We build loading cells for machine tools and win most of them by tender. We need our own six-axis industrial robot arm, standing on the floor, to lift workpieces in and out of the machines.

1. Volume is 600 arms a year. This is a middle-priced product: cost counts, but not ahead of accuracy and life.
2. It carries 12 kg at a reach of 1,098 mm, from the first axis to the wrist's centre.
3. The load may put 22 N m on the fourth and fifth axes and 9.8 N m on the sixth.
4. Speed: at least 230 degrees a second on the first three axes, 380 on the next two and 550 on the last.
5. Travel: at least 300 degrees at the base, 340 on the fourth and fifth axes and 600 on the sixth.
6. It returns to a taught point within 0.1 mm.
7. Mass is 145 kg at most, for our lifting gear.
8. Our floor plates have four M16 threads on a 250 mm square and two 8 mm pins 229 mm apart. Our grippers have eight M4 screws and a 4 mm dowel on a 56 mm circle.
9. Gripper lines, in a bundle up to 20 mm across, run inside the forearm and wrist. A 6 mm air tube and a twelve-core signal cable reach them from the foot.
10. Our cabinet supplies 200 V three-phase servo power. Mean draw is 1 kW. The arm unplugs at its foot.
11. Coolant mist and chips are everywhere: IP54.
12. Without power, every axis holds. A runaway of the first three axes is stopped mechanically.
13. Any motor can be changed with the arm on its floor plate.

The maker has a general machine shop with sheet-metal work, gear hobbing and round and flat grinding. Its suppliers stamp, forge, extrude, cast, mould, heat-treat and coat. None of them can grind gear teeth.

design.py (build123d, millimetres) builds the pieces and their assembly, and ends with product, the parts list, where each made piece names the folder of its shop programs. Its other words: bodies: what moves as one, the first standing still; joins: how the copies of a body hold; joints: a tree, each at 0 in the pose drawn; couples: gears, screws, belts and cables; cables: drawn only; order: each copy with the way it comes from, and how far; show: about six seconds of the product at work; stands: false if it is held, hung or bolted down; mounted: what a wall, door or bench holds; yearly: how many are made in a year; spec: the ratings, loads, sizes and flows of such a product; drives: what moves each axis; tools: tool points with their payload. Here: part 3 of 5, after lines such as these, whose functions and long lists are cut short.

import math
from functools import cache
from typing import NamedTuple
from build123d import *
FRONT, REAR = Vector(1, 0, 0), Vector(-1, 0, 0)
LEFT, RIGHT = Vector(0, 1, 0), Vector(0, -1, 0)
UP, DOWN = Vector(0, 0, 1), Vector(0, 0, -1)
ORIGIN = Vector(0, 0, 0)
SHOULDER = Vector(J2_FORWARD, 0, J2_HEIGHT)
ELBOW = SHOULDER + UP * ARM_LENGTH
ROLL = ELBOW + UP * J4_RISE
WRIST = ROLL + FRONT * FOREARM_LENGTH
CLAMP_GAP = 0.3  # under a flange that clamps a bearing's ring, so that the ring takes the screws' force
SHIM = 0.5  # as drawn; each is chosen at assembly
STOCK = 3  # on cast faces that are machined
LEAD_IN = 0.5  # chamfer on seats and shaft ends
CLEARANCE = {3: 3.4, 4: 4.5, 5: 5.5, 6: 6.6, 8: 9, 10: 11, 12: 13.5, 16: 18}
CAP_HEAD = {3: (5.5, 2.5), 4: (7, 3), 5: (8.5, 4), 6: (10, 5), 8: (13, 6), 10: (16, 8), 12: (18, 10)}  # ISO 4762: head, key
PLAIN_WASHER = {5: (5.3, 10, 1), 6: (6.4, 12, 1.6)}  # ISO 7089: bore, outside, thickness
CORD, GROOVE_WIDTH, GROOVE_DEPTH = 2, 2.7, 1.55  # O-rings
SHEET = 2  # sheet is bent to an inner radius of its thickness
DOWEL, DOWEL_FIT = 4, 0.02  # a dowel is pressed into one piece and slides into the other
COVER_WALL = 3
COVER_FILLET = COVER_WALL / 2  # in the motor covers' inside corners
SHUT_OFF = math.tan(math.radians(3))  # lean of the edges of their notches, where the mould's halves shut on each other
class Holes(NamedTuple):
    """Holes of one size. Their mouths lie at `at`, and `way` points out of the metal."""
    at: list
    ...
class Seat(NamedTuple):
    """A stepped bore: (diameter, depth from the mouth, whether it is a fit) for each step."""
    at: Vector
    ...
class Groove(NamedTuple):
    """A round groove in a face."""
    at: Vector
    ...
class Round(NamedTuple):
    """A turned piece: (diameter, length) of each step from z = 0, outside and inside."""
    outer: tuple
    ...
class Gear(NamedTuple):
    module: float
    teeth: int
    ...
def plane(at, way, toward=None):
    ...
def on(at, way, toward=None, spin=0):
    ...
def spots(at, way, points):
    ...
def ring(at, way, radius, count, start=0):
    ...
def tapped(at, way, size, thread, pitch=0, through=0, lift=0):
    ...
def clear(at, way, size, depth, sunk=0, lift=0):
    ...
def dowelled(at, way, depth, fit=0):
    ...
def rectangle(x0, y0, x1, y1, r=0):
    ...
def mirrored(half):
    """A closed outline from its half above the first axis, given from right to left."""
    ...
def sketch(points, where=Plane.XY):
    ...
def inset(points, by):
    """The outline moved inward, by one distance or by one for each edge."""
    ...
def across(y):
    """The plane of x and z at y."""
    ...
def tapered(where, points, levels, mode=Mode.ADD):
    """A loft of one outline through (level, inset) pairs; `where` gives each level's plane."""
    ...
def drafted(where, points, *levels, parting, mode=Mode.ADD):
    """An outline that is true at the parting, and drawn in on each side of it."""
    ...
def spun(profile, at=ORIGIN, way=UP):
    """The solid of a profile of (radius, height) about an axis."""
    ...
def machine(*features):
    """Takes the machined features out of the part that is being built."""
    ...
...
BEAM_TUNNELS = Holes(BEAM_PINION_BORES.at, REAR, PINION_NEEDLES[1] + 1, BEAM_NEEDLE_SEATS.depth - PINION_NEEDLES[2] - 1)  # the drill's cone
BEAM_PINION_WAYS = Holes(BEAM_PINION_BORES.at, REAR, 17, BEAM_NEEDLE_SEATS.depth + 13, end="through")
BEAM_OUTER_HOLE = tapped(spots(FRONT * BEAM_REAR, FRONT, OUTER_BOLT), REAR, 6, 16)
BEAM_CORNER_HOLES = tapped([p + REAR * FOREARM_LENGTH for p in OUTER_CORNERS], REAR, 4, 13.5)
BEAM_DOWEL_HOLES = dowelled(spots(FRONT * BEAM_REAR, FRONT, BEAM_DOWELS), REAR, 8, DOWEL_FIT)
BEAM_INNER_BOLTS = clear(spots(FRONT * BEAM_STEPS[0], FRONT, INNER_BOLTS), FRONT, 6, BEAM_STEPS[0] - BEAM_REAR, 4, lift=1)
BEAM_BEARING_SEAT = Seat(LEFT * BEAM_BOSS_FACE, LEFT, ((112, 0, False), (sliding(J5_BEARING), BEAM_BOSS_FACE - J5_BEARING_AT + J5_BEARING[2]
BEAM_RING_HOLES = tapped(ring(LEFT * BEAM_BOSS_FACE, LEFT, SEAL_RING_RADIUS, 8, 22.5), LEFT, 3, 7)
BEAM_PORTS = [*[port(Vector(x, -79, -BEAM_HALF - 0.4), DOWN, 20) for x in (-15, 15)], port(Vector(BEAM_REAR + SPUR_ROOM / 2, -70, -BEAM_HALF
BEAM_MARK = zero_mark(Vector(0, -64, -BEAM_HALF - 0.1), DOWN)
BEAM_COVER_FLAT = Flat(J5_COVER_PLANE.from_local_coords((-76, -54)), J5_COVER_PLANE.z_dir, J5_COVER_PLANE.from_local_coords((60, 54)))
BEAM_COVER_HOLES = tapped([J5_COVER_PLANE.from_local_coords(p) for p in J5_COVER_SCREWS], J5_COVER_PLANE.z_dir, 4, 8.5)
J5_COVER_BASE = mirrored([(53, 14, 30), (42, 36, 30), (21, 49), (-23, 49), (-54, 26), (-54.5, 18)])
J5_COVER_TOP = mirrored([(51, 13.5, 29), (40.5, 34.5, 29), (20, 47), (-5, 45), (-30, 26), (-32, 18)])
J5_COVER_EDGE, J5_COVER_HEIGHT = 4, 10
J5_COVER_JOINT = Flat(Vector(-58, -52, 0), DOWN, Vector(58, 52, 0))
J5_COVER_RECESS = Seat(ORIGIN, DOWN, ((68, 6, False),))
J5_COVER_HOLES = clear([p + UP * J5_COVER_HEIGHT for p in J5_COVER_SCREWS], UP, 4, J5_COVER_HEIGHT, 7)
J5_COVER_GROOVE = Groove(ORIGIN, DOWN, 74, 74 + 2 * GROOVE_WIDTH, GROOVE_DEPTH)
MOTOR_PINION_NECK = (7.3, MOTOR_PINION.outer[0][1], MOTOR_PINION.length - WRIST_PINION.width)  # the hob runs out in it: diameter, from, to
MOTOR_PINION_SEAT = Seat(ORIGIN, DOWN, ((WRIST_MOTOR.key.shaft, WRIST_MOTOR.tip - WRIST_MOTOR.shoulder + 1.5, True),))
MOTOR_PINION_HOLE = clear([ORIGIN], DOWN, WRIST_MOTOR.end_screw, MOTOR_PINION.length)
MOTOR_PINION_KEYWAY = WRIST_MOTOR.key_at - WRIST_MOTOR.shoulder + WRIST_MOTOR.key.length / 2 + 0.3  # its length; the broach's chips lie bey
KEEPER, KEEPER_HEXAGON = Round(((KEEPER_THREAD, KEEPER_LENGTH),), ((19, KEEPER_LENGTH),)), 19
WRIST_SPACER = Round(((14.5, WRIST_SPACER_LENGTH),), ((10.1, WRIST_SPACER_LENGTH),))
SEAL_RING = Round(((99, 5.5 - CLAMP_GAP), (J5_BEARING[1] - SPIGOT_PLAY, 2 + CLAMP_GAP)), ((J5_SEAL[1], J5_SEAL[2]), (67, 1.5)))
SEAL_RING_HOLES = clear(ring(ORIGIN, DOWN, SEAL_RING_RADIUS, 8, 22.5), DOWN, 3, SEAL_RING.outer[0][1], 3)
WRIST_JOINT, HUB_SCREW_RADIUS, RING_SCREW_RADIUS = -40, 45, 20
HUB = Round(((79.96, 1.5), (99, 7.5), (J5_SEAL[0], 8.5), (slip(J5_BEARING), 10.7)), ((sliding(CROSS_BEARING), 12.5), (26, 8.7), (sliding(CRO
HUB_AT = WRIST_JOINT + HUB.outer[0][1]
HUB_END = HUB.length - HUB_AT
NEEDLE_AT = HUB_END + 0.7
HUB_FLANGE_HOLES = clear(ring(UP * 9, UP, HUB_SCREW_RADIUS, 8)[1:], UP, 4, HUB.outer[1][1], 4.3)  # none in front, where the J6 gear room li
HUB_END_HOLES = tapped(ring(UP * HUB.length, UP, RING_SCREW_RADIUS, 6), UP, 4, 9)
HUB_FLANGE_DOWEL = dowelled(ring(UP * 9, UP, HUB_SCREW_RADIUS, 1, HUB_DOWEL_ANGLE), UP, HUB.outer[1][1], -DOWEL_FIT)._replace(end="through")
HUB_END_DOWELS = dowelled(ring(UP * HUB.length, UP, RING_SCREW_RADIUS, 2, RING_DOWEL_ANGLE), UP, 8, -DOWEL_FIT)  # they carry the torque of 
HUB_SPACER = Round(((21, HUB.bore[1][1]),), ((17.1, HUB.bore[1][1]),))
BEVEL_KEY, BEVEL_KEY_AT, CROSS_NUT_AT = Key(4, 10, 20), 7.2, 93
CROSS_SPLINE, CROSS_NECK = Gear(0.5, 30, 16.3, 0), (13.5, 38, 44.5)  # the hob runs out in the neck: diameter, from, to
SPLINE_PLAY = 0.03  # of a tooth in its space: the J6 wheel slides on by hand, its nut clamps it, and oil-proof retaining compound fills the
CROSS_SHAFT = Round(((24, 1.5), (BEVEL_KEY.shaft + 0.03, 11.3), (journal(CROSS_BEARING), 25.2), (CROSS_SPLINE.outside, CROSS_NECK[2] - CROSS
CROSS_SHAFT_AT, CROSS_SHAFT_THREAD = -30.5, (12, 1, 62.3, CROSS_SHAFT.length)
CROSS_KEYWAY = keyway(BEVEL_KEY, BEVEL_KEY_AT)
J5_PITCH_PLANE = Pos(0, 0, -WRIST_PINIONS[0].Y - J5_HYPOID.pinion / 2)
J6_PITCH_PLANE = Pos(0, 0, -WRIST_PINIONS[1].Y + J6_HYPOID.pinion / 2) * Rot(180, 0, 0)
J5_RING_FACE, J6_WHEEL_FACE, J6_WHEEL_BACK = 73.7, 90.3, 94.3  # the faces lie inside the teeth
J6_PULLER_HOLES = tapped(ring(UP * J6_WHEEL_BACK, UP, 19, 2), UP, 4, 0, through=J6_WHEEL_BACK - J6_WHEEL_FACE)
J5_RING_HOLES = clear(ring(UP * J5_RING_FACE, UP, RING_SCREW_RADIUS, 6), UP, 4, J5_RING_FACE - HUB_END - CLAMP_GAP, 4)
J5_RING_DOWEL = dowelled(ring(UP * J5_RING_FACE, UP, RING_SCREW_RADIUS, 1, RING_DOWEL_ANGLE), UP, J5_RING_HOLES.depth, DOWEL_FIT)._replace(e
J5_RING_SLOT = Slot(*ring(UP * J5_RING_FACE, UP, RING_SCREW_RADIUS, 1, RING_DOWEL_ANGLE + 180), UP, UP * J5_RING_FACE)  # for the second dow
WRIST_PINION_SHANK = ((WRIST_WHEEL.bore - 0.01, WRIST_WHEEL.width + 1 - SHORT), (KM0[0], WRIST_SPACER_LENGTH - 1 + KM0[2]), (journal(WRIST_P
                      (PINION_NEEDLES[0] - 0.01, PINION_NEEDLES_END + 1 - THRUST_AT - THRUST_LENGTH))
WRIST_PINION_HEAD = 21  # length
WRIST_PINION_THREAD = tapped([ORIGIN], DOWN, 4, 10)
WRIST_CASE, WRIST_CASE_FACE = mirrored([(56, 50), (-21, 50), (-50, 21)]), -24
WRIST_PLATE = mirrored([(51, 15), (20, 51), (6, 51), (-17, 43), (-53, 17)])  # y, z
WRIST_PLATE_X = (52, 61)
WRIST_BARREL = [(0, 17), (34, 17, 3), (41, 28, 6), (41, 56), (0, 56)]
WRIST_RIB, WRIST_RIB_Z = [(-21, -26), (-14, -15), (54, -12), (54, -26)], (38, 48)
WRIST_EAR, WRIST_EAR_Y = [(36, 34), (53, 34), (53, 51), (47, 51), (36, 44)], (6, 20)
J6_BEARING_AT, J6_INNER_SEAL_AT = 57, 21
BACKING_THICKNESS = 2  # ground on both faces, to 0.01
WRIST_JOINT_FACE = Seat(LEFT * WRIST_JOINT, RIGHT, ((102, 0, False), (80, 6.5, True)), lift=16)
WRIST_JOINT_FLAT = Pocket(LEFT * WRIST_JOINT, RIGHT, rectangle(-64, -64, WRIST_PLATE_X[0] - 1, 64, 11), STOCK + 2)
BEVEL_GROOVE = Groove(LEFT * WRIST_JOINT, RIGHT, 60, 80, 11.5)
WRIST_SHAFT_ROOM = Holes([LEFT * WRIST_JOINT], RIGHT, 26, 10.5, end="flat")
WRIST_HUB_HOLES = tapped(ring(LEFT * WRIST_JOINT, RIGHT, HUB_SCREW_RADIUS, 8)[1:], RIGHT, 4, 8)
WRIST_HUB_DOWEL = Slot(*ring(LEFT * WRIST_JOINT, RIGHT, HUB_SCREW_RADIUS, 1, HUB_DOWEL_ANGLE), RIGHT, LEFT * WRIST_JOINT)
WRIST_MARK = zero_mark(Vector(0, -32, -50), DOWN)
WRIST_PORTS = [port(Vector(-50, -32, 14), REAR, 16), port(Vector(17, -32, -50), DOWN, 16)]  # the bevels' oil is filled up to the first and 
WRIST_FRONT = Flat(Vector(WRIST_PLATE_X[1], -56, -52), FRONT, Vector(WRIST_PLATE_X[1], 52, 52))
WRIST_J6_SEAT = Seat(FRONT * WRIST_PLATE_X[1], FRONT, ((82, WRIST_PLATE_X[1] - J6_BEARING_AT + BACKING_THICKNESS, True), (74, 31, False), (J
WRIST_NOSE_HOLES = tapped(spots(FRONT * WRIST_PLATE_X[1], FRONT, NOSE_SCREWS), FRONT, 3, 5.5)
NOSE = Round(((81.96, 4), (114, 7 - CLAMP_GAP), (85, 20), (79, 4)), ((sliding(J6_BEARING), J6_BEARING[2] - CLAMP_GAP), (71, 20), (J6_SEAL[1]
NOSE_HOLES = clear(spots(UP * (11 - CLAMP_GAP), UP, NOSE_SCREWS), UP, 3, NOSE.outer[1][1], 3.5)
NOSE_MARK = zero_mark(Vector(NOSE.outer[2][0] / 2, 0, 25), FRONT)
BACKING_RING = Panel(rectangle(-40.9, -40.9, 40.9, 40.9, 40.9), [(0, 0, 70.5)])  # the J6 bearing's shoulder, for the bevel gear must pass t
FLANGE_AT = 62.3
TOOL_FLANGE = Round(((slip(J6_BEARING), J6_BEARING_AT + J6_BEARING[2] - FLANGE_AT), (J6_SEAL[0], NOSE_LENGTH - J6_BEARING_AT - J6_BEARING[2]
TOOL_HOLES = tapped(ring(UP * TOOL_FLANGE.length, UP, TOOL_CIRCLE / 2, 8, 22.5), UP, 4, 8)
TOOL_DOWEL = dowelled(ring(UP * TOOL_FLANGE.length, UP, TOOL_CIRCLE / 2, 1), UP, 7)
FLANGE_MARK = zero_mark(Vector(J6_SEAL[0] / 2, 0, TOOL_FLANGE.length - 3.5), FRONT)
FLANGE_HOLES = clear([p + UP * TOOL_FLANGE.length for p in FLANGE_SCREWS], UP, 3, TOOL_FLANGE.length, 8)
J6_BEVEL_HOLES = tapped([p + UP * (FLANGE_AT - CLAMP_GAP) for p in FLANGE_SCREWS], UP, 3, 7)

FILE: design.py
@cache
def beam_casting():
    with BuildPart() as beam:
        extrude(sketch(BEAM_PLAN), 60, both=True)
        add(spun([(0, -70), (90, -70), (54, -57), (50.5, BEAM_BOSS_FACE), (49.5, BEAM_BOSS_FACE + STOCK), (0, BEAM_BOSS_FACE + STOCK)], ORIGIN, LEFT))
        side = mirrored([(BEAM_NOSE, 15, 40), (42.5, 37, 40), (21, BEAM_HALF + 0.5), (BEAM_REAR - STOCK, BEAM_HALF + 0.5)])
        drafted(across, side, FOREARM_FLAT, BEAM_PARTING, -15, parting=BEAM_PARTING, mode=Mode.INTERSECT)
        with BuildPart() as bevels:
            loft([sketch([(FOREARM_FLAT, flat), BEVEL_KNEE, (top, BEAM_HALF + 0.5), (top, 60), (-110, 60), (-110, flat)], Plane.YZ.offset(x)) for x, flat, top in BEAM_BEVELS], ruled=True)
            mirror(about=Plane.XY)
            drafted(across, mirrored(BEAM_BOSS), -115, -80, parting=-80, mode=Mode.SUBTRACT)
        add(bevels.part, mode=Mode.SUBTRACT)
        split(bisect_by=J5_COVER_PLANE.offset(STOCK), keep=Keep.BOTTOM)
        add(spun([(0, -110), (BEAM_BEARING_SEAT.cored / 2 + 1, -110), (BEAM_BEARING_SEAT.cored / 2, BEAM_PARTING), (BEAM_BEARING_SEAT.cored / 2 + 1, -45), (0, -45)], ORIGIN, LEFT), mode=Mode.SUBTRACT)
        add(spun([(0, -160), (-PARTITION[1] - 0.5, -160), (-PARTITION[1] - 0.5, -120), (0, -120)], ORIGIN, FRONT), mode=Mode.SUBTRACT)  # trough for the tool lines
    return beam.part


def make_wrist_beam():
    with BuildPart() as beam:
        add(beam_casting())
        machine(BEAM_BACK, *BEAM_SPUR_ROOMS, BEAM_PINION_BORES, BEAM_KEEPER_THREADS, BEAM_TUNNELS, BEAM_NEEDLE_SEATS, BEAM_PINION_WAYS)
        machine(BEAM_INNER_BOLTS, BEAM_OUTER_HOLE, BEAM_CORNER_HOLES, BEAM_DOWEL_HOLES)
        machine(BEAM_BEARING_SEAT, BEAM_RING_HOLES, BEAM_COVER_FLAT, BEAM_COVER_HOLES, *BEAM_PORTS, BEAM_MARK)
    return beam.part


@cache
def j5_cover_casting():
    with BuildPart() as cover:
        loft([sketch(J5_COVER_BASE, Plane.XY.offset(-STOCK)), sketch(inset(J5_COVER_BASE, 0.2), Plane.XY.offset(J5_COVER_EDGE)), sketch(J5_COVER_TOP, Plane.XY.offset(J5_COVER_HEIGHT))], ruled=True)
    return cover.part


def make_j5_cover():
    with BuildPart() as cover:
        add(j5_cover_casting())
        machine(J5_COVER_JOINT, J5_COVER_RECESS, J5_COVER_GROOVE, J5_COVER_HOLES)
    return cover.part


@cache
def wrist_casting():
    with BuildPart() as wrist:
        extrude(sketch(WRIST_CASE, across(WRIST_CASE_FACE)), WRIST_CASE_FACE - WRIST_JOINT + STOCK, RIGHT)
        extrude(sketch(WRIST_PLATE, Plane.YZ.offset(WRIST_PLATE_X[0])), WRIST_PLATE_X[1] - WRIST_PLATE_X[0] + STOCK, FRONT)
        add(spun(WRIST_BARREL, ORIGIN, FRONT))
        rib = extrude(sketch(WRIST_RIB, Plane.XY.offset(WRIST_RIB_Z[0])), WRIST_RIB_Z[1] - WRIST_RIB_Z[0], UP)
        ear = extrude(sketch(WRIST_EAR, across(WRIST_EAR_Y[0])), WRIST_EAR_Y[1] - WRIST_EAR_Y[0], LEFT)
        mirror([rib, ear], about=Plane.XY)
        add(spun([(0, 10), (WRIST_J6_SEAT.cored / 2, 10), (WRIST_J6_SEAT.cored / 2, 33), (33, 33, 3), (33, 70), (0, 70)], ORIGIN, FRONT), mode=Mode.SUBTRACT)
    return wrist.part


def make_wrist_housing():
    with BuildPart() as wrist:
        add(wrist_casting())
        machine(WRIST_JOINT_FLAT, WRIST_JOINT_FACE, BEVEL_GROOVE, WRIST_SHAFT_ROOM, WRIST_HUB_HOLES, WRIST_HUB_DOWEL)
        machine(WRIST_FRONT, WRIST_J6_SEAT, WRIST_NOSE_HOLES, *WRIST_PORTS, WRIST_MARK)
    return wrist.part


# ================================================================ milled and turned pieces
def make_j4_gear_case():
    with BuildPart() as case:
        extrude(sketch(GEAR_CASE, Plane.XY.offset(DECK)), DECK - J4_MOTOR_AT.Z, DOWN)
        with BuildSketch(Plane.XY.offset(CASE_BOSS)):
            with Locations((J4_PINION_AT.X, J4_PINION_AT.Y)):
                Circle(CASE_BOSS_DIAMETER / 2)
        extrude(amount=J4_MOTOR_AT.Z - CASE_BOSS)
        machine(CASE_WHEEL_ROOM, CASE_MOTOR_BORE, CASE_MOTOR_HOLES, CASE_SCREW_HOLES, CASE_DOWEL_HOLES, CASE_COVER_HOLE, CASE_DRAIN)
    return case.part


def turned_piece(piece, *features):
    with BuildPart() as part:
        turn(piece)
        machine(*features)
    return part.part


def grooved_piece(piece, groove, *features):
    d, z0, z1 = groove
    with BuildPart() as part:
        turn(piece)
        revolve(sketch(rectangle(d / 2, z0, d / 2 + 3, z1), Plane.XZ), Axis.Z, mode=Mode.SUBTRACT)
        machine(*features)
    return part.part


def make_cable_tube():
    return grooved_piece(CABLE_TUBE, CABLE_TUBE_GROOVE, CABLE_TUBE_HOLES)


def make_j2_stop():
    return turned_piece(J2_STOP)


def make_j4_shaft():
    return turned_piece(J4_SHAFT, J4_SHAFT_KEYWAY, J4_SHAFT_HOLES, J4_SHAFT_DOWEL)


def make_j4_cap():
    return grooved_piece(J4_CAP, J4_CAP_GROOVE, J4_CAP_HOLES, CAP_GUIDE_HOLES)


def make_wrist_spacer():
    return turned_piece(WRIST_SPACER)


def make_pinion_keeper():
    with BuildPart() as keeper:
        turn(KEEPER)
        with BuildSketch():
            RegularPolygon(KEEPER_HEXAGON / 2, 6, major_radius=False)
        extrude(amount=KEEPER_LENGTH, mode=Mode.SUBTRACT)
    return keeper.part


def make_j5_seal_ring():
    return turned_piece(SEAL_RING, SEAL_RING_HOLES)


def make_j5_hub():
    return turned_piece(HUB, HUB_FLANGE_HOLES, HUB_FLANGE_DOWEL, HUB_END_HOLES, HUB_END_DOWELS)


def make_hub_spacer():
    return turned_piece(HUB_SPACER)


def make_cross_shaft():
    with BuildPart() as shaft:
        add(grooved_piece(CROSS_SHAFT, CROSS_NECK, CROSS_KEYWAY))
        shaft_teeth(CROSS_SPLINE, CROSS_NECK[2])
    return shaft.part


def make_j6_nose():
    with BuildPart() as nose:
        turn(NOSE)
        extrude(sketch(WRIST_PLATE), NOSE.length, UP, mode=Mode.INTERSECT)
        machine(NOSE_HOLES, NOSE_MARK)
    return nose.part


def make_tool_flange():
    return turned_piece(TOOL_FLANGE, TOOL_HOLES, TOOL_DOWEL, FLANGE_HOLES, FLANGE_MARK)


def spur_gear(gear, *features):
    with BuildPart() as wheel:
        turn(gear.blank)
        teeth(gear)
        if gear.key:
            hub_keyway(gear.key, 0, gear.width)
        machine(*features)
    return wheel.part


def make_centre_gear():
    return spur_gear(CENTRE_GEAR, CENTRE_GEAR_HOLES)


def make_j1_pinion():
    return spur_gear(J1_PINION)


def make_j4_pinion():
    return spur_gear(J4_PINION)


def make_j4_wheel():
    return spur_gear(J4_WHEEL)


def make_wrist_pinion():
    with BuildPart() as pinion:
        add(grooved_piece(MOTOR_PINION, MOTOR_PINION_NECK, MOTOR_PINION_SEAT, MOTOR_PINION_HOLE))
        hub_keyway(WRIST_MOTOR.key, 0, MOTOR_PINION_KEYWAY)
        shaft_teeth(WRIST_PINION, MOTOR_PINION_NECK[2])
    return pinion.part


def make_wrist_wheel():
    return spur_gear(WRIST_WHEEL)


# ================================================================ sheet pieces
def sheet_piece(panel, thickness=SHEET, *features):
    with BuildPart() as part:
        fold(panel, thickness)
        machine(*features)
    return part.part


def make_connector_plate():
    return sheet_piece(CONNECTOR_PLATE, PLATE_THICKNESS, PLATE_TAPS, PLATE_AIR_PORT)


def make_j1_stop():
    return sheet_piece(J1_STOP, J1_STOP_THICKNESS, J1_STOP_HOLES)


def make_cover_plate():
    return sheet_piece(COVER_PLATE, COVER_PLATE_THICKNESS)


def make_cable_box():
    return sheet_piece(CABLE_BOX)


def make_cable_guard():
    return sheet_piece(GUARD)


def make_elbow_bracket():
    return sheet_piece(ELBOW_BRACKET)


def make_j6_backing_ring():
    return sheet_piece(BACKING_RING, BACKING_THICKNESS)


def make_forearm_gasket():
    return sheet_piece(GASKET, GASKET_THICKNESS)


# ================================================================ moulded pieces
def guide_skin(inside):
    """(radius, z) from the rim to the tip: the side that the cables see, or the side toward cap and shaft."""
    (d, length), (dish, depth) = GUIDE_TUBE, GUIDE_DISH
    r, back = d / 2 - GUIDE_WALL * inside, -GUIDE_FLANGE * inside
    tip = r - length * math.tan(math.radians(GUIDE_DRAFT))
    return [(GUIDE_RIM / 2, back), (dish + 2.5 + inside, back, 1), (dish + inside, back - depth, 1), (r, back - depth, GUIDE_BELL + GUIDE_FLANGE * inside), (tip, length, GUIDE_LIP * inside)]


def make_j4_cable_guide():
    with BuildPart() as guide:
        add(spun([*guide_skin(False), *guide_skin(True)[::-1]]))
        machine(GUIDE_HOLES)
    return guide.part


def make_j1_boot():
    """It stands on the J1 tube's seal and turns with the turret. Its lip is drawn as the harness clamp squeezes it."""
    r, top = (J1_BOOT_SEAT.steps[0][0] + SEAL_GRIP) / 2, HARNESS_CLAMP_AT.Z - HARNESS_CLAMP[1] / 2 - J1_BOOT_SEAT.at.Z
    return revolved([(r - 3, 0), (r, 0), (r - 0.25, 18), (27, top - 4), (27, top), (21, top), (21, top - 3), (r - 3.25, 17)])


@cache
def turret_cover_body(wall=0):
    (mouth, first), middle, (back, last) = TURRET_COVER_LEVELS
    with BuildPart() as body:
        tapered(across, inset(TURRET_COVER, wall), [(mouth, first), middle, (back - wall, [by - 0.3 * wall for by in last])])
    return body.part


def cover_room(body):
    """The inside of a motor cover, rounded but for its mouth."""
    with BuildPart() as room:
        add(body(COVER_WALL))
        fillet(room.edges() - room.faces().sort_by(Axis.Y)[0].edges(), COVER_FILLET)
    return room.part


@cache
def turret_cover_notches():
    mouth, reach = TURRET_COVER_LEVELS[0][0], 110
    with BuildPart() as notches:
        extrude(sketch([(COVER_KINK, -1), (COVER_KINK, mouth), (COVER_KINK - reach, mouth + reach * math.tan(math.radians(COVER_KINK_ANGLE))), (COVER_KINK - reach, -1)], Plane.XY.offset(320)), 300, UP)
        tapered(across, J1_MOTOR_NOTCH, [(0, -J1_NOTCH_END * SHUT_OFF), (J1_NOTCH_END, 0)])
    return notches.part


def make_turret_cover():
    with BuildPart() as cover:
        add(turret_cover_body())
        add(cover_room(turret_cover_body), mode=Mode.SUBTRACT)
        add(turret_cover_notches(), mode=Mode.SUBTRACT)
        machine(Holes(spots(LEFT * TURRET_COVER_LEVELS[-1][0], RIGHT, TURRET_SPACERS), LEFT, CLEARANCE[6], COVER_WALL, end="through"))
    return cover.part


@cache
def elbow_cover_body(wall=0):
    with BuildPart() as body:
        extrude(sketch(inset([p[:2] for p in ELBOW_COVER], [0] + [wall] * (len(ELBOW_COVER) - 1)) if wall else ELBOW_COVER), 100, both=True)
        extrude(sketch(inset(ELBOW_COVER_SIDE, [wall] * (len(ELBOW_COVER_SIDE) - 1) + [0]), Plane.YZ), 130, both=True, mode=Mode.INTERSECT)
    return body.part

@cache
def elbow_cover_notch():
    with BuildPart() as notch:
        extrude(sketch(ELBOW_COVER_NOTCH, Plane.XY.offset(DECK - 8)), 50, UP)
    return notch.part


def make_elbow_cover():
    back = LEFT * ELBOW_COVER[6][1]
    with BuildPart() as cover:
        add(elbow_cover_body())
        add(cover_room(elbow_cover_body), mode=Mode.SUBTRACT)
        add(elbow_cover_notch(), mode=Mode.SUBTRACT)
        machine(Holes([*spots(back, RIGHT, ELBOW_SPACERS), CASE_COVER_HOLE.at[0] + LEFT * COVER_WALL], LEFT, CLEARANCE[6], COVER_WALL, end="through"))
    return cover.part


# ================================================================ bought pieces
PLAY = 0.03  # between the turning and the standing parts of a unit
BUTTON_HEAD = {4: (7.6, 2.2, 2.5), 5: (9.5, 2.75, 3), 6: (10.5, 3.3, 4)}  # ISO 7380: head, height, key
LARGE_WASHER = {4: (4.3, 12, 1), 5: (5.3, 15, 1), 6: (6.4, 18, 1.6), 8: (8.4, 24, 2)}  # ISO 7093
INPUT_GEAR = 46  # length
GREASE_RING = 12  # bore of the O-ring round the J1 grease way
SEAL_GRIP = 0.3  # by which a seal's rubber rim exceeds its bore
TOOTHED_WASHER = (4.3, 8, 0.8)  # DIN 6798 A, as it lies clamped
LUG_RING, LUG_BARREL, LUG_SLEEVE = (4.3, 8.5, 0.8), (4, 7, 11.8), (4.9, 7.8, 18.3)  # hole, outside, thickness; diameter, from, to
TUBE_GROMMET, ELBOW_GROMMET, BUNDLE = 20, 8, 32  # lengths in the J1 tube and in the elbow's wall; diameter of the arm's cables in their inner sleeve
WRIST_LANES = ((7, Vector(3.9, 0)), (6, Vector(0, 6)), (7, Vector(-3.9, 0)), (6, Vector(0, -6)))  # diameter and place of power and encoder cable, J5 and J6
TRUNK_AT = Vector(0, -8, 0)  # in the J1 tube
MOTOR_LANES = {("J1", 0): (12, (-6.2, 9.5)), ("J1", 1): (6, (-15.5, 7)), ("J2", 0): (12, (6.2, 9.5)), ("J2", 1): (6, (15.5, 7))}  # diameter and place in the J1 tube; 0 is power, 1 the encoder
TRUNK_LANES = {("J3", 0): (10, (2.5, 0)), ("J3", 1): (6, (-0.6, 7.6)), ("J4", 0): (7, (11.1, 3.7)), ("J4", 1): (6, (5.6, 7.6)), ("J5", 0): (7, (11.1, -3.7)), ("J5", 1): (6, (-0.6, -7.6)),
               ("J6", 0): (7, (-6.1, -3.7)), ("J6", 1): (6, (5.6, -7.6)), ("tool", 0): (7, (-6.1, 3.7)), ("tool", 1): (6, (-11.6, 0))}  # and in the trunk; the tool's are signals and air
BUSH_SQUEEZE, WELD_NUT = 0.6, (11, 5)  # on the bush's diameter; diameter and height
CLIP_LINER, CLIP_BEND, CLIP_END, CLIP_WIDTHS, CLIP_LEGS = 1.5, 1.9, 24.5, (12, 14.4), 1.8  # the bend to the band's middle; over band and rubber; both legs
TAPER_PLUG, STUD, POST_HEXAGON = (10, 8, 5), 10, 10
TURRET_POST = TURRET_COVER_LEVELS[-1][0] - COVER_WALL - COVER_PLATE_THICKNESS
ELBOW_POST = ELBOW_COVER[6][1] - COVER_WALL - J3_MOTOR_AT.Y
CELL, CELL_PITCH, BATTERY_FLANGE = (14.3, 50.3), 15.6, (34, 4)  # width and thickness of the flange
SOCKET_FLANGE, SOCKET_HEIGHT, SOCKET_DEPTH = (43, 140, 4), 22, 36
SOCKET_MODULES = (*[(3, 1, 3.6)] * 3, *[(6, 2, 1.6)] * 2, (9, 4, 1))  # pins across and along, and their diameter: 9 for 40 A, 24 for 10 A, 36 for 4 A
MODULE_PITCH = 14.7
UNION_THREAD, UNION_HEXAGON, UNION_REACH = 12, 14, 16


def revolved(profile, *features):
    with BuildPart() as part:
        add(spun(profile))
        machine(*features)
    return part.part


def tube(bore, outer, z0, z1):
    return rectangle(bore / 2, z0, outer / 2, z1)


def hexagon(flats, z0, z1, mode=Mode.ADD):
    corners = [(p.X, p.Y) for p in ring(ORIGIN, UP, flats / math.sqrt(3), 6, 30)]
    extrude(sketch(corners, Plane.XY.offset(z0)), z1 - z0, UP, mode=mode)


@cache
def make_screw(size, length, button=False):
    with BuildPart() as screw:
        if button:
            head, height, key = BUTTON_HEAD[size]
            crown = [(head / 2, 0.15 * height), (0.42 * head, 0.55 * height), (0.22 * head, height)]
        else:
            (head, key), height = CAP_HEAD[size], size
            crown = [(head / 2, 0.9 * height), (0.45 * head, height)]
        add(spun([(0, -length), (0.44 * size, -length), (size / 2, 0.06 * size - length), (size / 2, 0), (head / 2, 0), *crown, (0, height)]))
        hexagon(key, 0.45 * height, height, Mode.SUBTRACT)
    return screw.part


@cache
def make_washer(size, large=True):
    bore, outer, height = (LARGE_WASHER if large else PLAIN_WASHER)[size]
    return revolved(tube(bore, outer, 0, height))


@cache
def make_insert():
    inner, outer, length = INSERT
    return revolved([(inner / 2, -length), (outer / 2 - LEAD_IN, -length), (outer / 2, LEAD_IN - length), (outer / 2, 0), (inner / 2, 0)])


@cache
def make_key(key):
    """DIN 6885 A."""
    with BuildPart() as part:
        with BuildSketch():
            SlotOverall(key.length, key.width)
        extrude(amount=key.width)
        chamfer(part.faces().sort_by(Axis.Z)[0].edges() + part.faces().sort_by(Axis.Z)[-1].edges(), 0.2 if key.width < 5 else 0.3)
    return part.part


@cache
def make_dowel():
    return revolved([(0, 0), (1.6, 0), (2, 0.4), (2, 11.6), (1.6, 12), (0, 12)])


@cache
def make_o_ring(bore):
    with BuildPart() as part:
        Torus((bore + CORD) / 2, CORD / 2)
    return part.part


@cache
def make_bearing_ring(size, inner):
    """The outer ring carries the row of balls or rollers."""
    bore, outer, width = size
    section = (outer - bore) / 2
    race, row = bore / 2 + 0.32 * section + PLAY * (not inner), 0.2 * min(section, width)
    track = [(race, width / 2 - row), (race - 0.6 * row, width / 2), (race, width / 2 + row)]
    if inner:
        return revolved([(bore / 2, 0), (race, 0), *track, (race, width), (bore / 2, width)])
    lip = outer / 2 - 0.32 * section
    return revolved([(outer / 2, 0), (lip, 0), (lip, 0.4), (race, 0.4), *track, (race, width - 0.4), (lip, width - 0.4), (lip, width), (outer / 2, width)])


@cache
def make_seal(size):
    """A lip seal; its open side faces the oil at +z."""
    bore, outer, width = size
    section = [(0.93, 0), (1, 0.1), (1, 0.9), (0.93, 1), (0.72, 1), (0.72, 0.28), (0.32, 0.28), (0.32, 0.9), (0.2, 0.92), (0, 0.75), (0, 0.68), (0.15, 0.28), (0.17, 0)]
    return revolved([(bore / 2 + a * (outer - bore) / 2, b * width) for a, b in section])


@cache
def make_shim(bore, outer, thickness=SHIM):
    return revolved(tube(bore + 0.1, outer - 0.1, 0, thickness))


@cache
def make_needle_bearing(size):
    """The drawn cup with its row of needles."""
    bore, outer, width = size
    lip = bore / 2 + 0.4
    return revolved([(outer / 2, 0, 0.8), (outer / 2, width, 0.8), (lip, width), (lip, width - 1.5), (bore / 2, width - 1.5), (bore / 2, 1.5), (lip, 1.5), (lip, 0)])


@cache
def make_shaft_nut(size):
    """Its narrow face lies at +z."""
    bore, outer, width, face, slot, deep = size
    with BuildPart() as nut:
        add(spun([(bore / 2, 0), (outer / 2, 0), (outer / 2, width - 0.3 * (outer - face)), (face / 2, width), (bore / 2, width)]))
        with PolarLocations(outer / 2, 4):
            Box(2 * deep, slot, 2 * width, mode=Mode.SUBTRACT)
    return nut.part


@cache
def make_taper_plug():
    size, length, key = TAPER_PLUG
    with BuildPart() as plug:
        add(spun([(0, -length), (size / 2 - LEAD_IN, -length), (size / 2, LEAD_IN - length), (size / 2, 0), (0, 0)]))
        hexagon(key, -4, 0, Mode.SUBTRACT)
    return plug.part


@cache
def make_hole_plug():
    r, barb = CORE_WINDOW / 2, -ARM_WALL - 0.2
    return revolved([(0, 1.2), (r + 2.5, 1.2), (r + 2.5, 0), (r, 0), (r, barb), (r + 0.4, barb), (r - 1, barb - 3), (r - 1.6, barb - 3), (r - 1.6, -0.4), (0, -0.4)])


@cache
def make_stop_sleeve():
    bore, outer, length = STOP_SLEEVE
    return revolved([(bore / 2, 0), (outer / 2, 0), (outer / 2, length, 1), (bore / 2, length)])


def make_j1_pin():
    return turned_piece(Round(((STOP_PIN, J1_PIN_LENGTH),)))


def flanged_grommet(hole, bore, length):
    """It is slit, and is pressed into its hole toward +z."""
    r = (hole + SEAL_GRIP) / 2
    return revolved([(bore / 2, -3, 1.5), (r + 3, -3), (r + 3, 0), (r, 0), (r, length - 2), (r - 1, length), (bore / 2, length)])


@cache
def make_tube_grommet():
    """It guards an edge of the J1 tube, and lets the cables turn and slide."""
    return flanged_grommet(CABLE_TUBE.bore[0][0], CABLE_TUBE.bore[0][0] - 4, TUBE_GROMMET)


def make_elbow_grommet():
    return flanged_grommet(ELBOW_ENTRY.steps[1][0], BUNDLE, ELBOW_GROMMET)


def wrist_ways(top, length):
    """They grip and seal the wrist's four cables."""
    return [Holes([at + UP * top], UP, d, length, end="through") for d, at in WRIST_LANES]


def make_deck_grommet():
    r, length = (DECK_WAY.sink[0] + SEAL_GRIP) / 2, DECK_WAY.sink[1]
    return revolved([(0, 0), (r, 0), (r, length - 2), (r - 1, length), (0, length)], *wrist_ways(length, length))


def make_wall_grommet():
    r, wall = FOREARM_CABLE_HOLE.d / 2, PARTITION[0] - PARTITION[1]
    return revolved([(0, 2), (r + 1.5, 2, 1), (r + 1.5, 0), (r + 0.1, 0), (r + 0.1, wall), (r + 1.5, wall), (r + 1.5, wall - 2, 1), (0, wall - 2)], *wrist_ways(2, 4 - wall))


def make_harness_bush():
    """It is slit to each way, and grips every cable that leaves the J1 tube."""
    bore, width, _ = HARNESS_CLAMP
    lanes = [(d, Vector(*place) + at - LEFT * HARNESS_CLAMP_AT.Y) for at, group in ((ORIGIN, MOTOR_LANES), (TRUNK_AT, TRUNK_LANES)) for d, place in group.values()]
    return revolved(tube(0, bore + BUSH_SQUEEZE, -width / 2, width / 2), *[Holes([p + UP * (width / 2)], UP, d, width, end="through") for d, p in lanes])


def clamp_holes(nuts):
    grip = HARNESS_CLAMP[2] + WELD_NUT[1] * nuts
    at = [Vector(x, HARNESS_CLAMP_AT.Y + grip, 0) for x in CLAMP_SCREWS]
    return tapped(at, LEFT, 6, 0, through=grip) if nuts else clear(at, LEFT, 6, grip)


def make_clamp_half(nuts):
    """One half of a pipe clamp, on +y; the saddle has two nuts welded on."""
    (bore, width, band), ear, end = HARNESS_CLAMP, HARNESS_CLAMP_AT.Y, CLAMP_SCREWS[1] + 8
    with BuildPart() as half:
        with BuildSketch():
            Circle(bore / 2 + band)
            Rectangle(2 * end, 2 * (ear + band))
            Circle(bore / 2, mode=Mode.SUBTRACT)
            split(bisect_by=across(ear), keep=Keep.BOTTOM)
        extrude(amount=width / 2, both=True)
        if nuts:
            add([spun(tube(0, WELD_NUT[0], -WELD_NUT[1], 0), p, LEFT) for p in clamp_holes(nuts).at])
        machine(clamp_holes(nuts))
    return half.part


@cache
def make_clip_band():
    """A P-clip: its lower leg lies on z = 0, the bundle runs along y, and the screw is at +x."""
    r, upper = CLIP_RISE - CLIP_BAND / 2, CLIP_LEGS - CLIP_BAND / 2
    fall = math.degrees(math.asin((CLIP_RISE - upper - CLIP_BEND) / (r + CLIP_BEND)))
    knee = (r + CLIP_BEND) * math.cos(math.radians(fall))
    with BuildPart() as band:
        with BuildLine(Plane.XZ) as path:
            Line((CLIP_END, CLIP_BAND / 2), (0, CLIP_BAND / 2))
            CenterArc((0, CLIP_RISE), r, -90, -270 - fall)
            CenterArc((knee, upper + CLIP_BEND), CLIP_BEND, 180 - fall, 90 + fall)
            Line((knee, upper), (CLIP_END, upper))
        with BuildSketch(Plane((CLIP_END, 0, CLIP_BAND / 2), LEFT, REAR)):
            Rectangle(CLIP_WIDTHS[0], CLIP_BAND)
        sweep(path=path.line)
        machine(Holes([Vector(CLIP_SCREW, 0, CLIP_LEGS)], UP, PLAIN_WASHER[5][0], CLIP_LEGS, end="through"))
        fillet(band.edges().filter_by(Axis.Z).group_by(Axis.X)[-1], 0.4 * CLIP_WIDTHS[0])
    return band.part


@cache
def make_clip_liner():
    """A rubber channel that grips the band's edges."""
    band, rubber = (width / 2 for width in CLIP_WIDTHS)
    with BuildPart() as liner:
        with BuildSketch(Plane.YZ) as channel:
            add(sketch(rectangle(-rubber, -0.8, rubber, CLIP_BAND + CLIP_LINER)))
            add([sketch(rectangle(-band - 0.05, -0.05, band + 0.05, CLIP_BAND + 0.05)), sketch(rectangle(2 - band, -1, band - 2, 0))], mode=Mode.SUBTRACT)
        extrude(amount=8)
        revolve(channel.sketch, Axis(UP * CLIP_RISE, LEFT), 299)
        split(bisect_by=Plane.XY)
    return liner.part


def make_toothed_washer():
    bore, outer, height = TOOTHED_WASHER
    with BuildPart() as washer:
        add(spun(tube(bore, outer, 0, height)))
        with PolarLocations(outer / 2, 11):
            Box(1.8, 0.4, 2 * height, mode=Mode.SUBTRACT)
    return washer.part


def make_earth_lug():
    (hole, outer, thickness), (barrel, start, end) = LUG_RING, LUG_BARREL
    with BuildPart() as lug:
        add(spun(tube(hole, outer, 0, thickness)))
        extrude(sketch(rectangle(hole / 2 + 1, -1.7, start + 0.6, 1.7)), thickness, UP)
        add(spun(tube(barrel - 2 * thickness, barrel, start, end), UP * (barrel / 2), FRONT))
    return lug.part


def make_lug_sleeve():
    d, start, end = LUG_SLEEVE
    with BuildPart() as sleeve:
        add(spun(tube(LUG_BARREL[0] + PLAY, d, start, end), UP * (LUG_BARREL[0] / 2), FRONT))
    return sleeve.part


@cache
def make_post(length, size=6):
    with BuildPart() as post:
        hexagon(POST_HEXAGON, 0, length)
        add(spun(tube(0, size, -STUD, 0)))
        machine(post_thread(length, size))
    return post.part


def post_thread(length, size):
    return tapped([UP * length], UP, size, 2 * size)


def motor_body(motor):
    """A square with its corners cut back from the flange's screws."""
    half = motor.side / 2
    cut = math.sqrt(2) * (motor.circle / 2 - CAP_HEAD[motor.screw][0] / 2 - 1) - half
    return mirrored([(half, cut), (cut, half), (-cut, half), (-half, cut)])


def motor_rooms(motor):
    """Diameter of the rotor's drum, width of its bearings, and where the bearings lie."""
    width = round(motor.journal / 2)
    return round(0.6 * motor.side), width, (-4 - width, -motor.lengths[0])


def motor_sockets(motor):
    """Where the power plug and the encoder plug sit: on the +x side, or on the back of a wrist motor."""
    stator, brake, encoder = motor.lengths
    if motor is WRIST_MOTOR:
        return [Vector(x, 0, -sum(motor.lengths)) for x in (-8, 8)]
    return [Vector(motor.side / 2, 0, 0.7 * motor.plug - stator), Vector(motor.encoder / 2, 0, -stator - brake - encoder / 2)]


def motor_holes(motor):
    """The flange's plain holes and its tapped ones: a wrist motor has two of each."""
    at = motor_screws(motor, ORIGIN, UP)
    threaded = [p for p in at if motor is WRIST_MOTOR and p.X < 0]
    return clear([p for p in at if p not in threaded], UP, motor.screw, motor.flange), tapped(threaded, UP, motor.screw, 0, through=motor.flange)


def shaft_thread(motor):
    return tapped([UP * motor.tip], UP, motor.end_screw, 2.5 * motor.end_screw)


@cache
def make_stator(motor):
    drum, width, (front, rear) = motor_rooms(motor)
    half, shaft = motor.side / 2, motor.journal / 2 + 0.5
    with BuildPart() as stator:
        extrude(sketch(rectangle(-half, -half, half, half, 0.06 * motor.side)), motor.flange, DOWN)
        extrude(sketch(motor_body(motor)), motor.lengths[0], DOWN)
        add(spun([(0, 0), ((motor.pilot - MOTOR_PLAY) / 2, 0), ((motor.pilot - MOTOR_PLAY) / 2, MOTOR_SPIGOT - LEAD_IN), (motor.pilot / 2 - LEAD_IN, MOTOR_SPIGOT), (0, MOTOR_SPIGOT)]))
        room = [(motor.journal, rear), (motor.journal, rear + width), (drum / 2 + 0.5, rear + width), (drum / 2 + 0.5, front), (motor.journal, front), (motor.journal, front + width)]
        add(spun([(0, rear), *room, (shaft, front + width), (shaft, -MOTOR_SPIGOT), (0, -MOTOR_SPIGOT)]), mode=Mode.SUBTRACT)
        add(spun(tube(0, motor.seal[1], -MOTOR_SPIGOT, MOTOR_SPIGOT)), mode=Mode.SUBTRACT)
        machine(*motor_holes(motor), Groove(ORIGIN, UP, motor.pilot + 2, motor.pilot + 2 + 2 * GROOVE_WIDTH, GROOVE_DEPTH))
    return stator.part


@cache
def make_rotor(motor):
    """Shaft, magnet drum, brake disc and code disc."""
    drum, width, (front, rear) = motor_rooms(motor)
    r, disc, end = (motor.journal - PLAY) / 2, rear - motor.lengths[1] / 2, rear - motor.lengths[1] - 6
    low, high, seat = rear + width + PLAY, front - PLAY, motor.key.shaft / 2
    with BuildPart() as rotor:
        add(spun([(0, end), (0.3 * motor.encoder, end), (0.3 * motor.encoder, end + 1.5), (r, end + 1.5), (r, disc - 2), (drum / 2, disc - 2), (drum / 2, disc + 2), (r, disc + 2),
                  (r, low), (r + 1.5, low), (r + 1.5, low + 2), (drum / 2, low + 2), (drum / 2, high - 2), (r + 1.5, high - 2), (r + 1.5, high), (r, high),
                  (r, motor.shoulder), (seat - 0.005, motor.shoulder), (seat - 0.005, motor.tip - 0.3), (seat - 0.3, motor.tip), (0, motor.tip)]))
        machine(keyway(motor.key, motor.key_at), shaft_thread(motor))
    return rotor.part


@cache
def make_motor_bearing(motor):
    return revolved(tube(motor.journal, 2 * motor.journal, 0, motor_rooms(motor)[1]))


@cache
def make_motor_seal(motor):
    return make_seal((motor.seal[0] - PLAY, *motor.seal[1:]))


@cache
def make_brake(motor):
    drum, top, length = motor_rooms(motor)[0], -motor.lengths[0], motor.lengths[1]
    with BuildPart() as brake:
        extrude(sketch(motor_body(motor), Plane.XY.offset(top)), length, DOWN)
        add(spun(tube(0, motor.journal + 1, top - length, top)), mode=Mode.SUBTRACT)
        add(spun(tube(0, drum + 2, top - length / 2 - 2.2, top - length / 2 + 2.2)), mode=Mode.SUBTRACT)
    return brake.part


@cache
def make_encoder(motor):
    r, top, end = motor.encoder / 2, -sum(motor.lengths[:2]), -sum(motor.lengths)
    with BuildPart() as encoder:
        add(spun([(0, end), (r, end, 2), (r, top), (r - 2, top), (r - 2, end + 2), (0, end + 2)]))
        if motor is not WRIST_MOTOR:
            add(spun(tube(0, motor.plug, -1.9, 0), motor_sockets(motor)[1], FRONT))
    return encoder.part


@cache
def make_encoder_board(motor):
    face = -sum(motor.lengths[:2]) - 9
    with BuildPart() as board:
        add(spun(tube(0, motor.encoder - 4, face - 1.6, face)))
        for x, y, side in ((0, 0, 0.2), (0.25, 0.1, 0.12), (-0.22, -0.16, 0.1)):
            with Locations((x * motor.encoder, y * motor.encoder, face + 0.6)):
                Box(side * motor.encoder, side * motor.encoder, 1.2)
    return board.part


@cache
def make_motor_plug(motor):
    """A keyed round plug, angled toward +x unless it leaves straight back."""
    with BuildPart() as plug:
        add(spun([(0, 0), (motor.plug / 2, 0), (motor.plug / 2, motor.plug, 1.5), (0, motor.plug)]))
        if motor is not WRIST_MOTOR:
            add(spun(tube(0, 0.8 * motor.plug, 0, motor.plug), UP * (motor.plug / 2), FRONT))
    return plug.part


def reducer_levels(reducer):
    """Where the rear and the front main bearing and the seal begin."""
    nose = reducer.face - REDUCER_PILOT - 1
    return 2 - reducer.spigot, nose - 16, nose - 6


def case_holes(reducer):
    at, size = case_screws(reducer, UP * reducer.flange, UP), reducer.case_screws[2]
    return clear(at, UP, size, reducer.flange, 11) if reducer is J1_REDUCER else tapped(at, UP, size, 0, through=reducer.flange)


def carrier_holes(reducer):
    size = reducer.output_screws[2]
    if reducer is J1_REDUCER:
        return [tapped(output_screws(reducer, UP * reducer.face, UP), UP, size, 23), tapped(ring(UP * reducer.face, UP, 34.5, 4, 45), UP, 5, 10)]
    return [clear(output_screws(reducer, DOWN * reducer.spigot, DOWN), DOWN, size, reducer.spigot + reducer.face, size)]


def reducer_dowels(reducer):
    """The holes that the dowels of case and carrier are pressed into."""
    return dowelled(case_dowel(reducer, ORIGIN, UP), DOWN, 8, -DOWEL_FIT), dowelled(output_dowel(reducer, UP * reducer.face, UP), UP, 8, -DOWEL_FIT)


def carrier_groove(reducer):
    inner = reducer.carrier - 8.4 if reducer is not J1_REDUCER else reducer.carrier - 14
    return Groove(UP * reducer.face, UP, inner, inner + 2 * GROOVE_WIDTH, GROOVE_DEPTH)


@cache
def make_reducer_case(reducer):
    """It stands on z = 0 and holds the ring of pins."""
    r, pilot, (rear, front, seal) = reducer.carrier / 2, reducer.pilot / 2 - 0.02, reducer_levels(reducer)
    with BuildPart() as case:
        outside = [(pilot - LEAD_IN, -reducer.spigot), (pilot, LEAD_IN - reducer.spigot), (pilot, 0), (reducer.outer / 2, 0), (reducer.outer / 2, reducer.flange - 1),
                   (reducer.outer / 2 - 1, reducer.flange), (pilot, reducer.flange), (pilot, seal + 6)]
        inside = [(r + 3.5, seal + 6), (r + 3.5, seal), (r + 1.5, seal), (r + 1.5, front), (r - 2.5, front), (r - 2.5, rear + 8), (r + 1.5, rear + 8), (r + 1.5, -reducer.spigot)]
        add(spun([*outside, *inside]))
        add(spun(tube(reducer.pilot - 2 * GROOVE_DEPTH, reducer.pilot, -3 - GROOVE_WIDTH, -3)), mode=Mode.SUBTRACT)
        machine(case_holes(reducer), reducer_dowels(reducer)[0])
    return case.part


@cache
def make_reducer_carrier(reducer):
    """The output, with the cranks and cycloid discs inside it."""
    r, (rear, front, _) = reducer.carrier / 2 - 0.02, reducer_levels(reducer)
    with BuildPart() as carrier:
        add(spun([(reducer.bore / 2, -reducer.spigot), (r - 1, -reducer.spigot), (r - 1, rear - PLAY), (r - 4, rear - PLAY), (r - 4, front + 8 + PLAY), (r, front + 8 + PLAY),
                  (r, reducer.face - LEAD_IN), (r - LEAD_IN, reducer.face), (reducer.bore / 2, reducer.face)]))
        machine(*carrier_holes(reducer), reducer_dowels(reducer)[1], carrier_groove(reducer))
        if reducer is J1_REDUCER:
            machine(Seat(DOWN * reducer.spigot, DOWN, ((J1_SLEEVE.outer[0][0] + 0.1, reducer.spigot + TURRET_SOLE - J1_SLEEVE_AT + 0.1, False),)))
            outlet = Vector(0, -GREASE_WAY.at[0].Y, reducer.face)
            machine(Holes([outlet], UP, GREASE_WAY.d, reducer.face + reducer.spigot, end="through"), Groove(outlet, UP, GREASE_RING - 0.5, GREASE_RING - 0.5 + 2 * GROOVE_WIDTH, GROOVE_DEPTH))
    return carrier.part


@cache
def make_main_bearing(reducer):
    return revolved(tube(reducer.carrier - 8, reducer.carrier + 3, 0, 8))


def make_j1_input():
    return turned_piece(J1_SLEEVE, J1_SLEEVE_HOLES)


@cache
def make_input_gear(reducer, motor):
    seat = motor.tip - motor.shoulder + 0.5
    with BuildPart() as gear:
        turn(Round(((reducer.bore - 2, INPUT_GEAR),), ((motor.key.shaft, seat), (CLEARANCE[motor.end_screw], INPUT_GEAR - seat))))
        hub_keyway(motor.key, 0, seat)
    return gear.part


def hypoid_pinion(blank, gear, pitch_plane, place, *features):
    """pitch_plane, place: where its gear's pitch plane and the pinion itself sit in the robot."""
    with BuildPart() as pinion:
        turn(blank)
        machine(*features)
        pinion_thread(gear, (place.inverse() * pitch_plane * Pos(-gear.reach, gear.offset)).position, blank.length)
    return pinion.part


def make_j4_hypoid_pinion():
    return hypoid_pinion(J4_HYPOID_PINION, J4_HYPOID, J4_AXIS * J4_PITCH_PLANE, J4_STEM * Pos(0, 0, J4_LOWER_BEARING_AT), keyway(J4_WHEEL.key, J4_WHEEL_KEY_AT))


def make_j4_ring_gear():
    bore, (inner, outer), tips = (J4_REAR_BEARING[0] + PLAY) / 2, J4_HYPOID.ring, J4_PITCH_PLANE.position.Z + J4_HYPOID.addendum
    rear, front = J4_HUB_AT + SHIM, J4_RING_SEAT - SHIM
    with BuildPart() as gear:
        add(spun([(bore, rear), (bore + 3, rear), (bore + 5, rear + 2), (bore + 5, -16), (outer, -6), (outer, tips), (inner, tips), (inner, front), (bore, front)]))
        hub_keyway(J4_KEY, rear, front)
        face_teeth(J4_HYPOID, J4_PITCH_PLANE)
    return gear.part


def make_wrist_hypoid_pinion(k):
    gear, pitch_plane = ((J5_HYPOID, J5_PITCH_PLANE), (J6_HYPOID, J6_PITCH_PLANE))[k]
    return hypoid_pinion(Round((*WRIST_PINION_SHANK, (gear.outside, WRIST_PINION_HEAD))), gear, J5_AXIS * pitch_plane, WRIST_STEMS[k] * Pos(0, 0, SHORT),
                         keyway(WRIST_WHEEL.key, WRIST_WHEEL.width / 2 - SHORT), WRIST_PINION_THREAD)


def make_j5_ring_gear():
    """Its origin is the wrist's centre, and z points to the cover."""
    hub, back, tips = HUB_END + CLAMP_GAP, J5_BEARING[2] - J5_BEARING_AT + SHIM, J5_PITCH_PLANE.position.Z + J5_HYPOID.addendum
    bore, pilot, collar, (inner, outer) = cup_seat(NEEDLE_BEARING) / 2, journal(J5_BEARING) / 2, NEEDLE_AT + NEEDLE_BEARING[2], J5_HYPOID.ring
    with BuildPart() as gear:
        add(spun([(bore, hub), (pilot - LEAD_IN, hub), (pilot, hub + LEAD_IN), (pilot, back), (outer, back), (outer, tips), (inner, tips), (inner, J5_RING_FACE),
                  (bore + 2, J5_RING_FACE), (bore + 2, collar), (bore, collar)]))
        machine(J5_RING_HOLES, J5_RING_DOWEL, J5_RING_SLOT)
        face_teeth(J5_HYPOID, J5_PITCH_PLANE)
    return gear.part


def make_j6_hypoid_wheel():
    """The needles run on its hub, and it slides onto the cross shaft's spline."""
    hub, race, tips = HUB_END + SHIM, (NEEDLE_BEARING[0] - PLAY) / 2, J6_PITCH_PLANE.position.Z - J6_HYPOID.addendum
    pilot, bore, splined, (inner, outer) = (journal(CROSS_BEARING) + SPLINE_PLAY) / 2, CROSS_SPLINE.radius - CROSS_SPLINE.module, CROSS_NECK[2] - CROSS_SHAFT_AT - 1, J6_HYPOID.ring
    with BuildPart() as wheel:
        add(spun([(pilot, hub), (race - LEAD_IN, hub), (race, hub + LEAD_IN), (race, 86), (15, J6_WHEEL_FACE), (inner, J6_WHEEL_FACE), (inner, tips), (outer, tips),
                  (outer, J6_WHEEL_BACK), (14.5, J6_WHEEL_BACK), (13, CROSS_NUT_AT), (bore, CROSS_NUT_AT), (bore, splined), (pilot, splined)]))
        extrude(Plane.XY.offset(splined - 1) * tooth_outline(CROSS_SPLINE, SPLINE_PLAY / 2), CROSS_NUT_AT - splined + 2, UP, mode=Mode.SUBTRACT)
        machine(J6_PULLER_HOLES)
        face_teeth(J6_HYPOID, J6_PITCH_PLANE)
    return wheel.part


def bevel_teeth(count, mate, body):
    """A bevel gear with its apex at the origin and a gap on +x; the body runs from its heel round to its toe."""
    cone = math.atan2(count, mate)
    pitch, outward = Vector(count, 0, mate) * (BEVEL_MODULE / 2), Vector(math.cos(cone), 0, -math.sin(cone))
    spur, toe = Gear(BEVEL_MODULE, count / math.cos(cone), 0, 0), 1 - BEVEL_FACE / pitch.length
    rim = [(pitch + outward * (height * BEVEL_MODULE)) * k for height, k in ((-1.6, toe), (1, toe), (1, 1), (-2.2, 1))]
    add(spun([*[(p.X, p.Z) for p in rim], *body]))
    flank = [(r * math.sin(a), r * math.cos(a) - spur.radius) for r in (spur.radius + h * BEVEL_MODULE for h in (-1.25, -0.5, 0.3, 1.3)) for a in [math.pi / spur.teeth - spur.half_tooth(r)]]
    gap = [*flank, *[(-t, h) for t, h in flank[::-1]]]
    cutter = Solid.make_loft([sketch([(k * t, k * h) for t, h in gap], Plane(pitch * k, LEFT, LEFT.cross(outward))).outer_wire() for k in (toe - 0.01, 1.01)], ruled=True)
    add([cutter.rotate(Axis.Z, 360 * k / count) for k in range(count)], mode=Mode.SUBTRACT)


def make_bevel_driver():
    bore, seat, back = BEVEL_KEY.shaft / 2, CROSS_SHAFT.outer[0][1] - CROSS_SHAFT_AT, HUB.bore[0][1] - CROSS_BEARING[2] - HUB_AT - SHIM
    with BuildPart() as gear:
        bevel_teeth(*BEVEL_TEETH, [(14, 38.2), (14, back), (bore, back), (bore, seat), (12.5, seat), (12.5, 34.5), (31, 34.5)])
        hub_keyway(BEVEL_KEY, seat, back)
    return gear.part


def make_j6_bevel_gear():
    seat, tail = slip(J6_BEARING) / 2, J6_INNER_SEAL[0] / 2
    with BuildPart() as gear:
        bevel_teeth(*BEVEL_TEETH[::-1], [(32.5, 42), (32.5, J6_BEARING_AT - SHIM), (seat, J6_BEARING_AT - SHIM), (seat, FLANGE_AT - CLAMP_GAP), (WRIST_BORE / 2, FLANGE_AT - CLAMP_GAP),
                                         (WRIST_BORE / 2, J6_INNER_SEAL_AT - 1), (tail - LEAD_IN, J6_INNER_SEAL_AT - 1), (tail, J6_INNER_SEAL_AT - LEAD_IN), (tail, 33)])
        machine(J6_BEVEL_HOLES)
    return gear.part

def make_socket():
    """Rectangular connector, size 24 B: bulkhead housing, six modules of pins, and behind them the frame that clamps the cables."""
    (width, length, flange), (w, h) = SOCKET_FLANGE, SOCKET_CUTOUT
    with BuildPart() as socket:
        extrude(sketch(rectangle(-width / 2, -length / 2, width / 2, length / 2, 4)), flange, UP)
        extrude(sketch(rectangle(-width / 2, -h / 2 - 3.5, width / 2, h / 2 + 3.5, 4)), SOCKET_HEIGHT, UP)
        extrude(sketch(rectangle(0.5 - w / 2, 0.5 - h / 2, w / 2 - 0.5, h / 2 - 0.5, 2)), SOCKET_DEPTH, DOWN)
        extrude(sketch(rectangle(-w / 2, -h / 2, w / 2, h / 2, 2), Plane.XY.offset(SOCKET_HEIGHT)), 12, DOWN, mode=Mode.SUBTRACT)
        for k, (wide, long, d) in enumerate(SOCKET_MODULES):
            with Locations((0, (k - 2.5) * MODULE_PITCH, SOCKET_HEIGHT - 8)), GridLocations(27 / wide, 12 / long, wide, long):
                Cylinder(d / 2, 8)
        machine(clear([Vector(x - SOCKET_AT[0], y - SOCKET_AT[1], flange) for x, y in SOCKET_HOLES], UP, 4, flange))
    return socket.part


def battery_flange(z, *screws):
    (width, height), half = BATTERY_FLANGE, max(screws) / 2 + 5
    extrude(sketch(rectangle(-width / 2, -half, width / 2, half, 5), Plane.XY.offset(z)), height, UP)
    machine(clear([Vector(0, j * apart / 2, z + height) for apart in screws for j in (-1, 1)], UP, 4, height))


def make_battery_case():
    half, floor = BATTERY_CUTOUT[0] / 2 - 0.3, BATTERY_FLANGE[1] - CELL[1]
    with BuildPart() as case:
        battery_flange(0, BATTERY_SCREWS, HOLDER_SCREWS)
        extrude(sketch(rectangle(-half, -half, half, half, 2)), 3 - floor, DOWN)
        machine(Holes(ring(UP * BATTERY_FLANGE[1], UP, CELL_PITCH / math.sqrt(2), 4, 45), UP, CELL[0] + 0.5, CELL[1], end="flat"))
    return case.part


def make_battery_lid():
    with BuildPart() as lid:
        battery_flange(BATTERY_FLANGE[1], BATTERY_SCREWS)
    return lid.part


@cache
def make_cell():
    d, length = CELL
    return revolved([(0, 0), (d / 2, 0), (d / 2, length - 1.2), (2.55, length - 1.2), (2.55, length), (0, length)])


@cache
def make_bulkhead(air):
    """An M12 x 1 bulkhead: a push-in union for a 6 mm air tube, or a socket for the tool's signals."""
    with BuildPart() as fitting:
        hexagon(UNION_HEXAGON, 0, 4)
        add(spun(tube(0, UNION_THREAD, -10, 12)))
        add(spun(tube(0, 10, -UNION_REACH, -10)))
        add(spun(tube(0, 6 if air else 8.4, 2, 12)), mode=Mode.SUBTRACT)
        if air:
            add(spun(tube(0, 4, -UNION_REACH, 2)), mode=Mode.SUBTRACT)
    return fitting.part


# ================================================================ where everything sits
class Drive(NamedTuple):
    motor: Motor
    frame: Plane  # of the flange, with the plugs toward +x
    outlets: tuple  # the ways that the power and the encoder cable leave
    mesh: Vector  # toward the wheel that it drives

    def rotor(self, z=0):
        return on(self.frame.origin + self.frame.z_dir * z, self.frame.z_dir, self.mesh)

    @property
    def stator(self):
        return Location(self.frame)

    @property
    def plugs(self):
        places = zip(map(self.frame.from_local_coords, motor_sockets(self.motor)), self.outlets)
        return [on(p, outlet) if self.motor is WRIST_MOTOR else on(p, self.frame.x_dir, outlet) for p, outlet in places]

    def lead(self, k):
        """Where the cable leaves the power plug (0) or the encoder plug (1)."""
        size = self.motor.plug
        return (self.plugs[k] * (Pos(0, 0, size) if self.motor is WRIST_MOTOR else Pos(size, 0, size / 2))).position


class Screws(NamedTuple):
    size: int
    length: int
    places: list
    button: bool = False
    finish: str = "blackened steel"


def head_seats(holes, frame):
    return [frame * on(p - holes.way * (holes.sink[1] if holes.sink else 0), holes.way) for p in holes.at]


def through(holes, frame, length, **kind):
    """Screws that seat in these clearance holes."""
    return Screws(next(size for size, d in CLEARANCE.items() if d == holes.d), length, head_seats(holes, frame), **kind)


def on_washers(name, length):
    size, places = PLAIN_WASHERS[name]
    return Screws(size, length, [place * Pos(0, 0, PLAIN_WASHER[size][2]) for place in places])


def into(holes, frame, grip, length, **kind):
    """Screws that clamp a thickness onto these tapped holes."""
    return Screws(int(holes.d), length, [frame * on(p + holes.way * grip, holes.way) for p in holes.at], **kind)


def seated(holes, frame):
    return [frame * on(p, holes.way) for p in holes.at]


def level(vector):
    return Vector(vector.X, vector.Y, 0).normalized()


HERE, ARM, HEAD, TUBE, HAND = Location(), Pos(SHOULDER), Pos(ELBOW), Pos(ROLL), Pos(WRIST)
J4_MESH = level(J4_PINION_AT - J4_MOTOR_AT)
WRIST_MESHES = [(p - Vector(0, m.Y, m.Z)).normalized() for p, m in zip(WRIST_PINIONS, WRIST_MOTORS)]
DRIVES = {"J1": Drive(MAIN_MOTOR, plane(J1_MOTOR_AT, DOWN, REAR), (RIGHT, RIGHT), RIGHT),
          "J2": Drive(MAIN_MOTOR, plane(J2_MOTOR_AT, RIGHT, UP), (REAR, REAR), FRONT),
          "J3": Drive(J3_MOTOR, plane(ELBOW + J3_MOTOR_AT, RIGHT, REAR), (UP, UP), FRONT),
          "J4": Drive(J4_MOTOR, plane(ELBOW + J4_MOTOR_AT, UP, LEFT), (UP, REAR), J4_MESH),
          "J5": Drive(WRIST_MOTOR, plane(ROLL + WRIST_MOTORS[0], FRONT, UP), (REAR, REAR), WRIST_MESHES[0]),
          "J6": Drive(WRIST_MOTOR, plane(ROLL + WRIST_MOTORS[1], FRONT, DOWN), (REAR, REAR), WRIST_MESHES[1])}
MOTORS = {"Main motor": ("J1", "J2"), "J3 motor": ("J3",), "J4 motor": ("J4",), "Wrist motor": ("J5", "J6")}
REDUCERS = {"J1": (J1_REDUCER, on(UP * TURRET_SOLE, DOWN)), "J2": (J2_REDUCER, on(J2_MOUNT, RIGHT)), "J3": (J3_REDUCER, on(ELBOW + J3_MOUNT, RIGHT))}
PLATE = on(CONNECTOR_FACE, REAR)
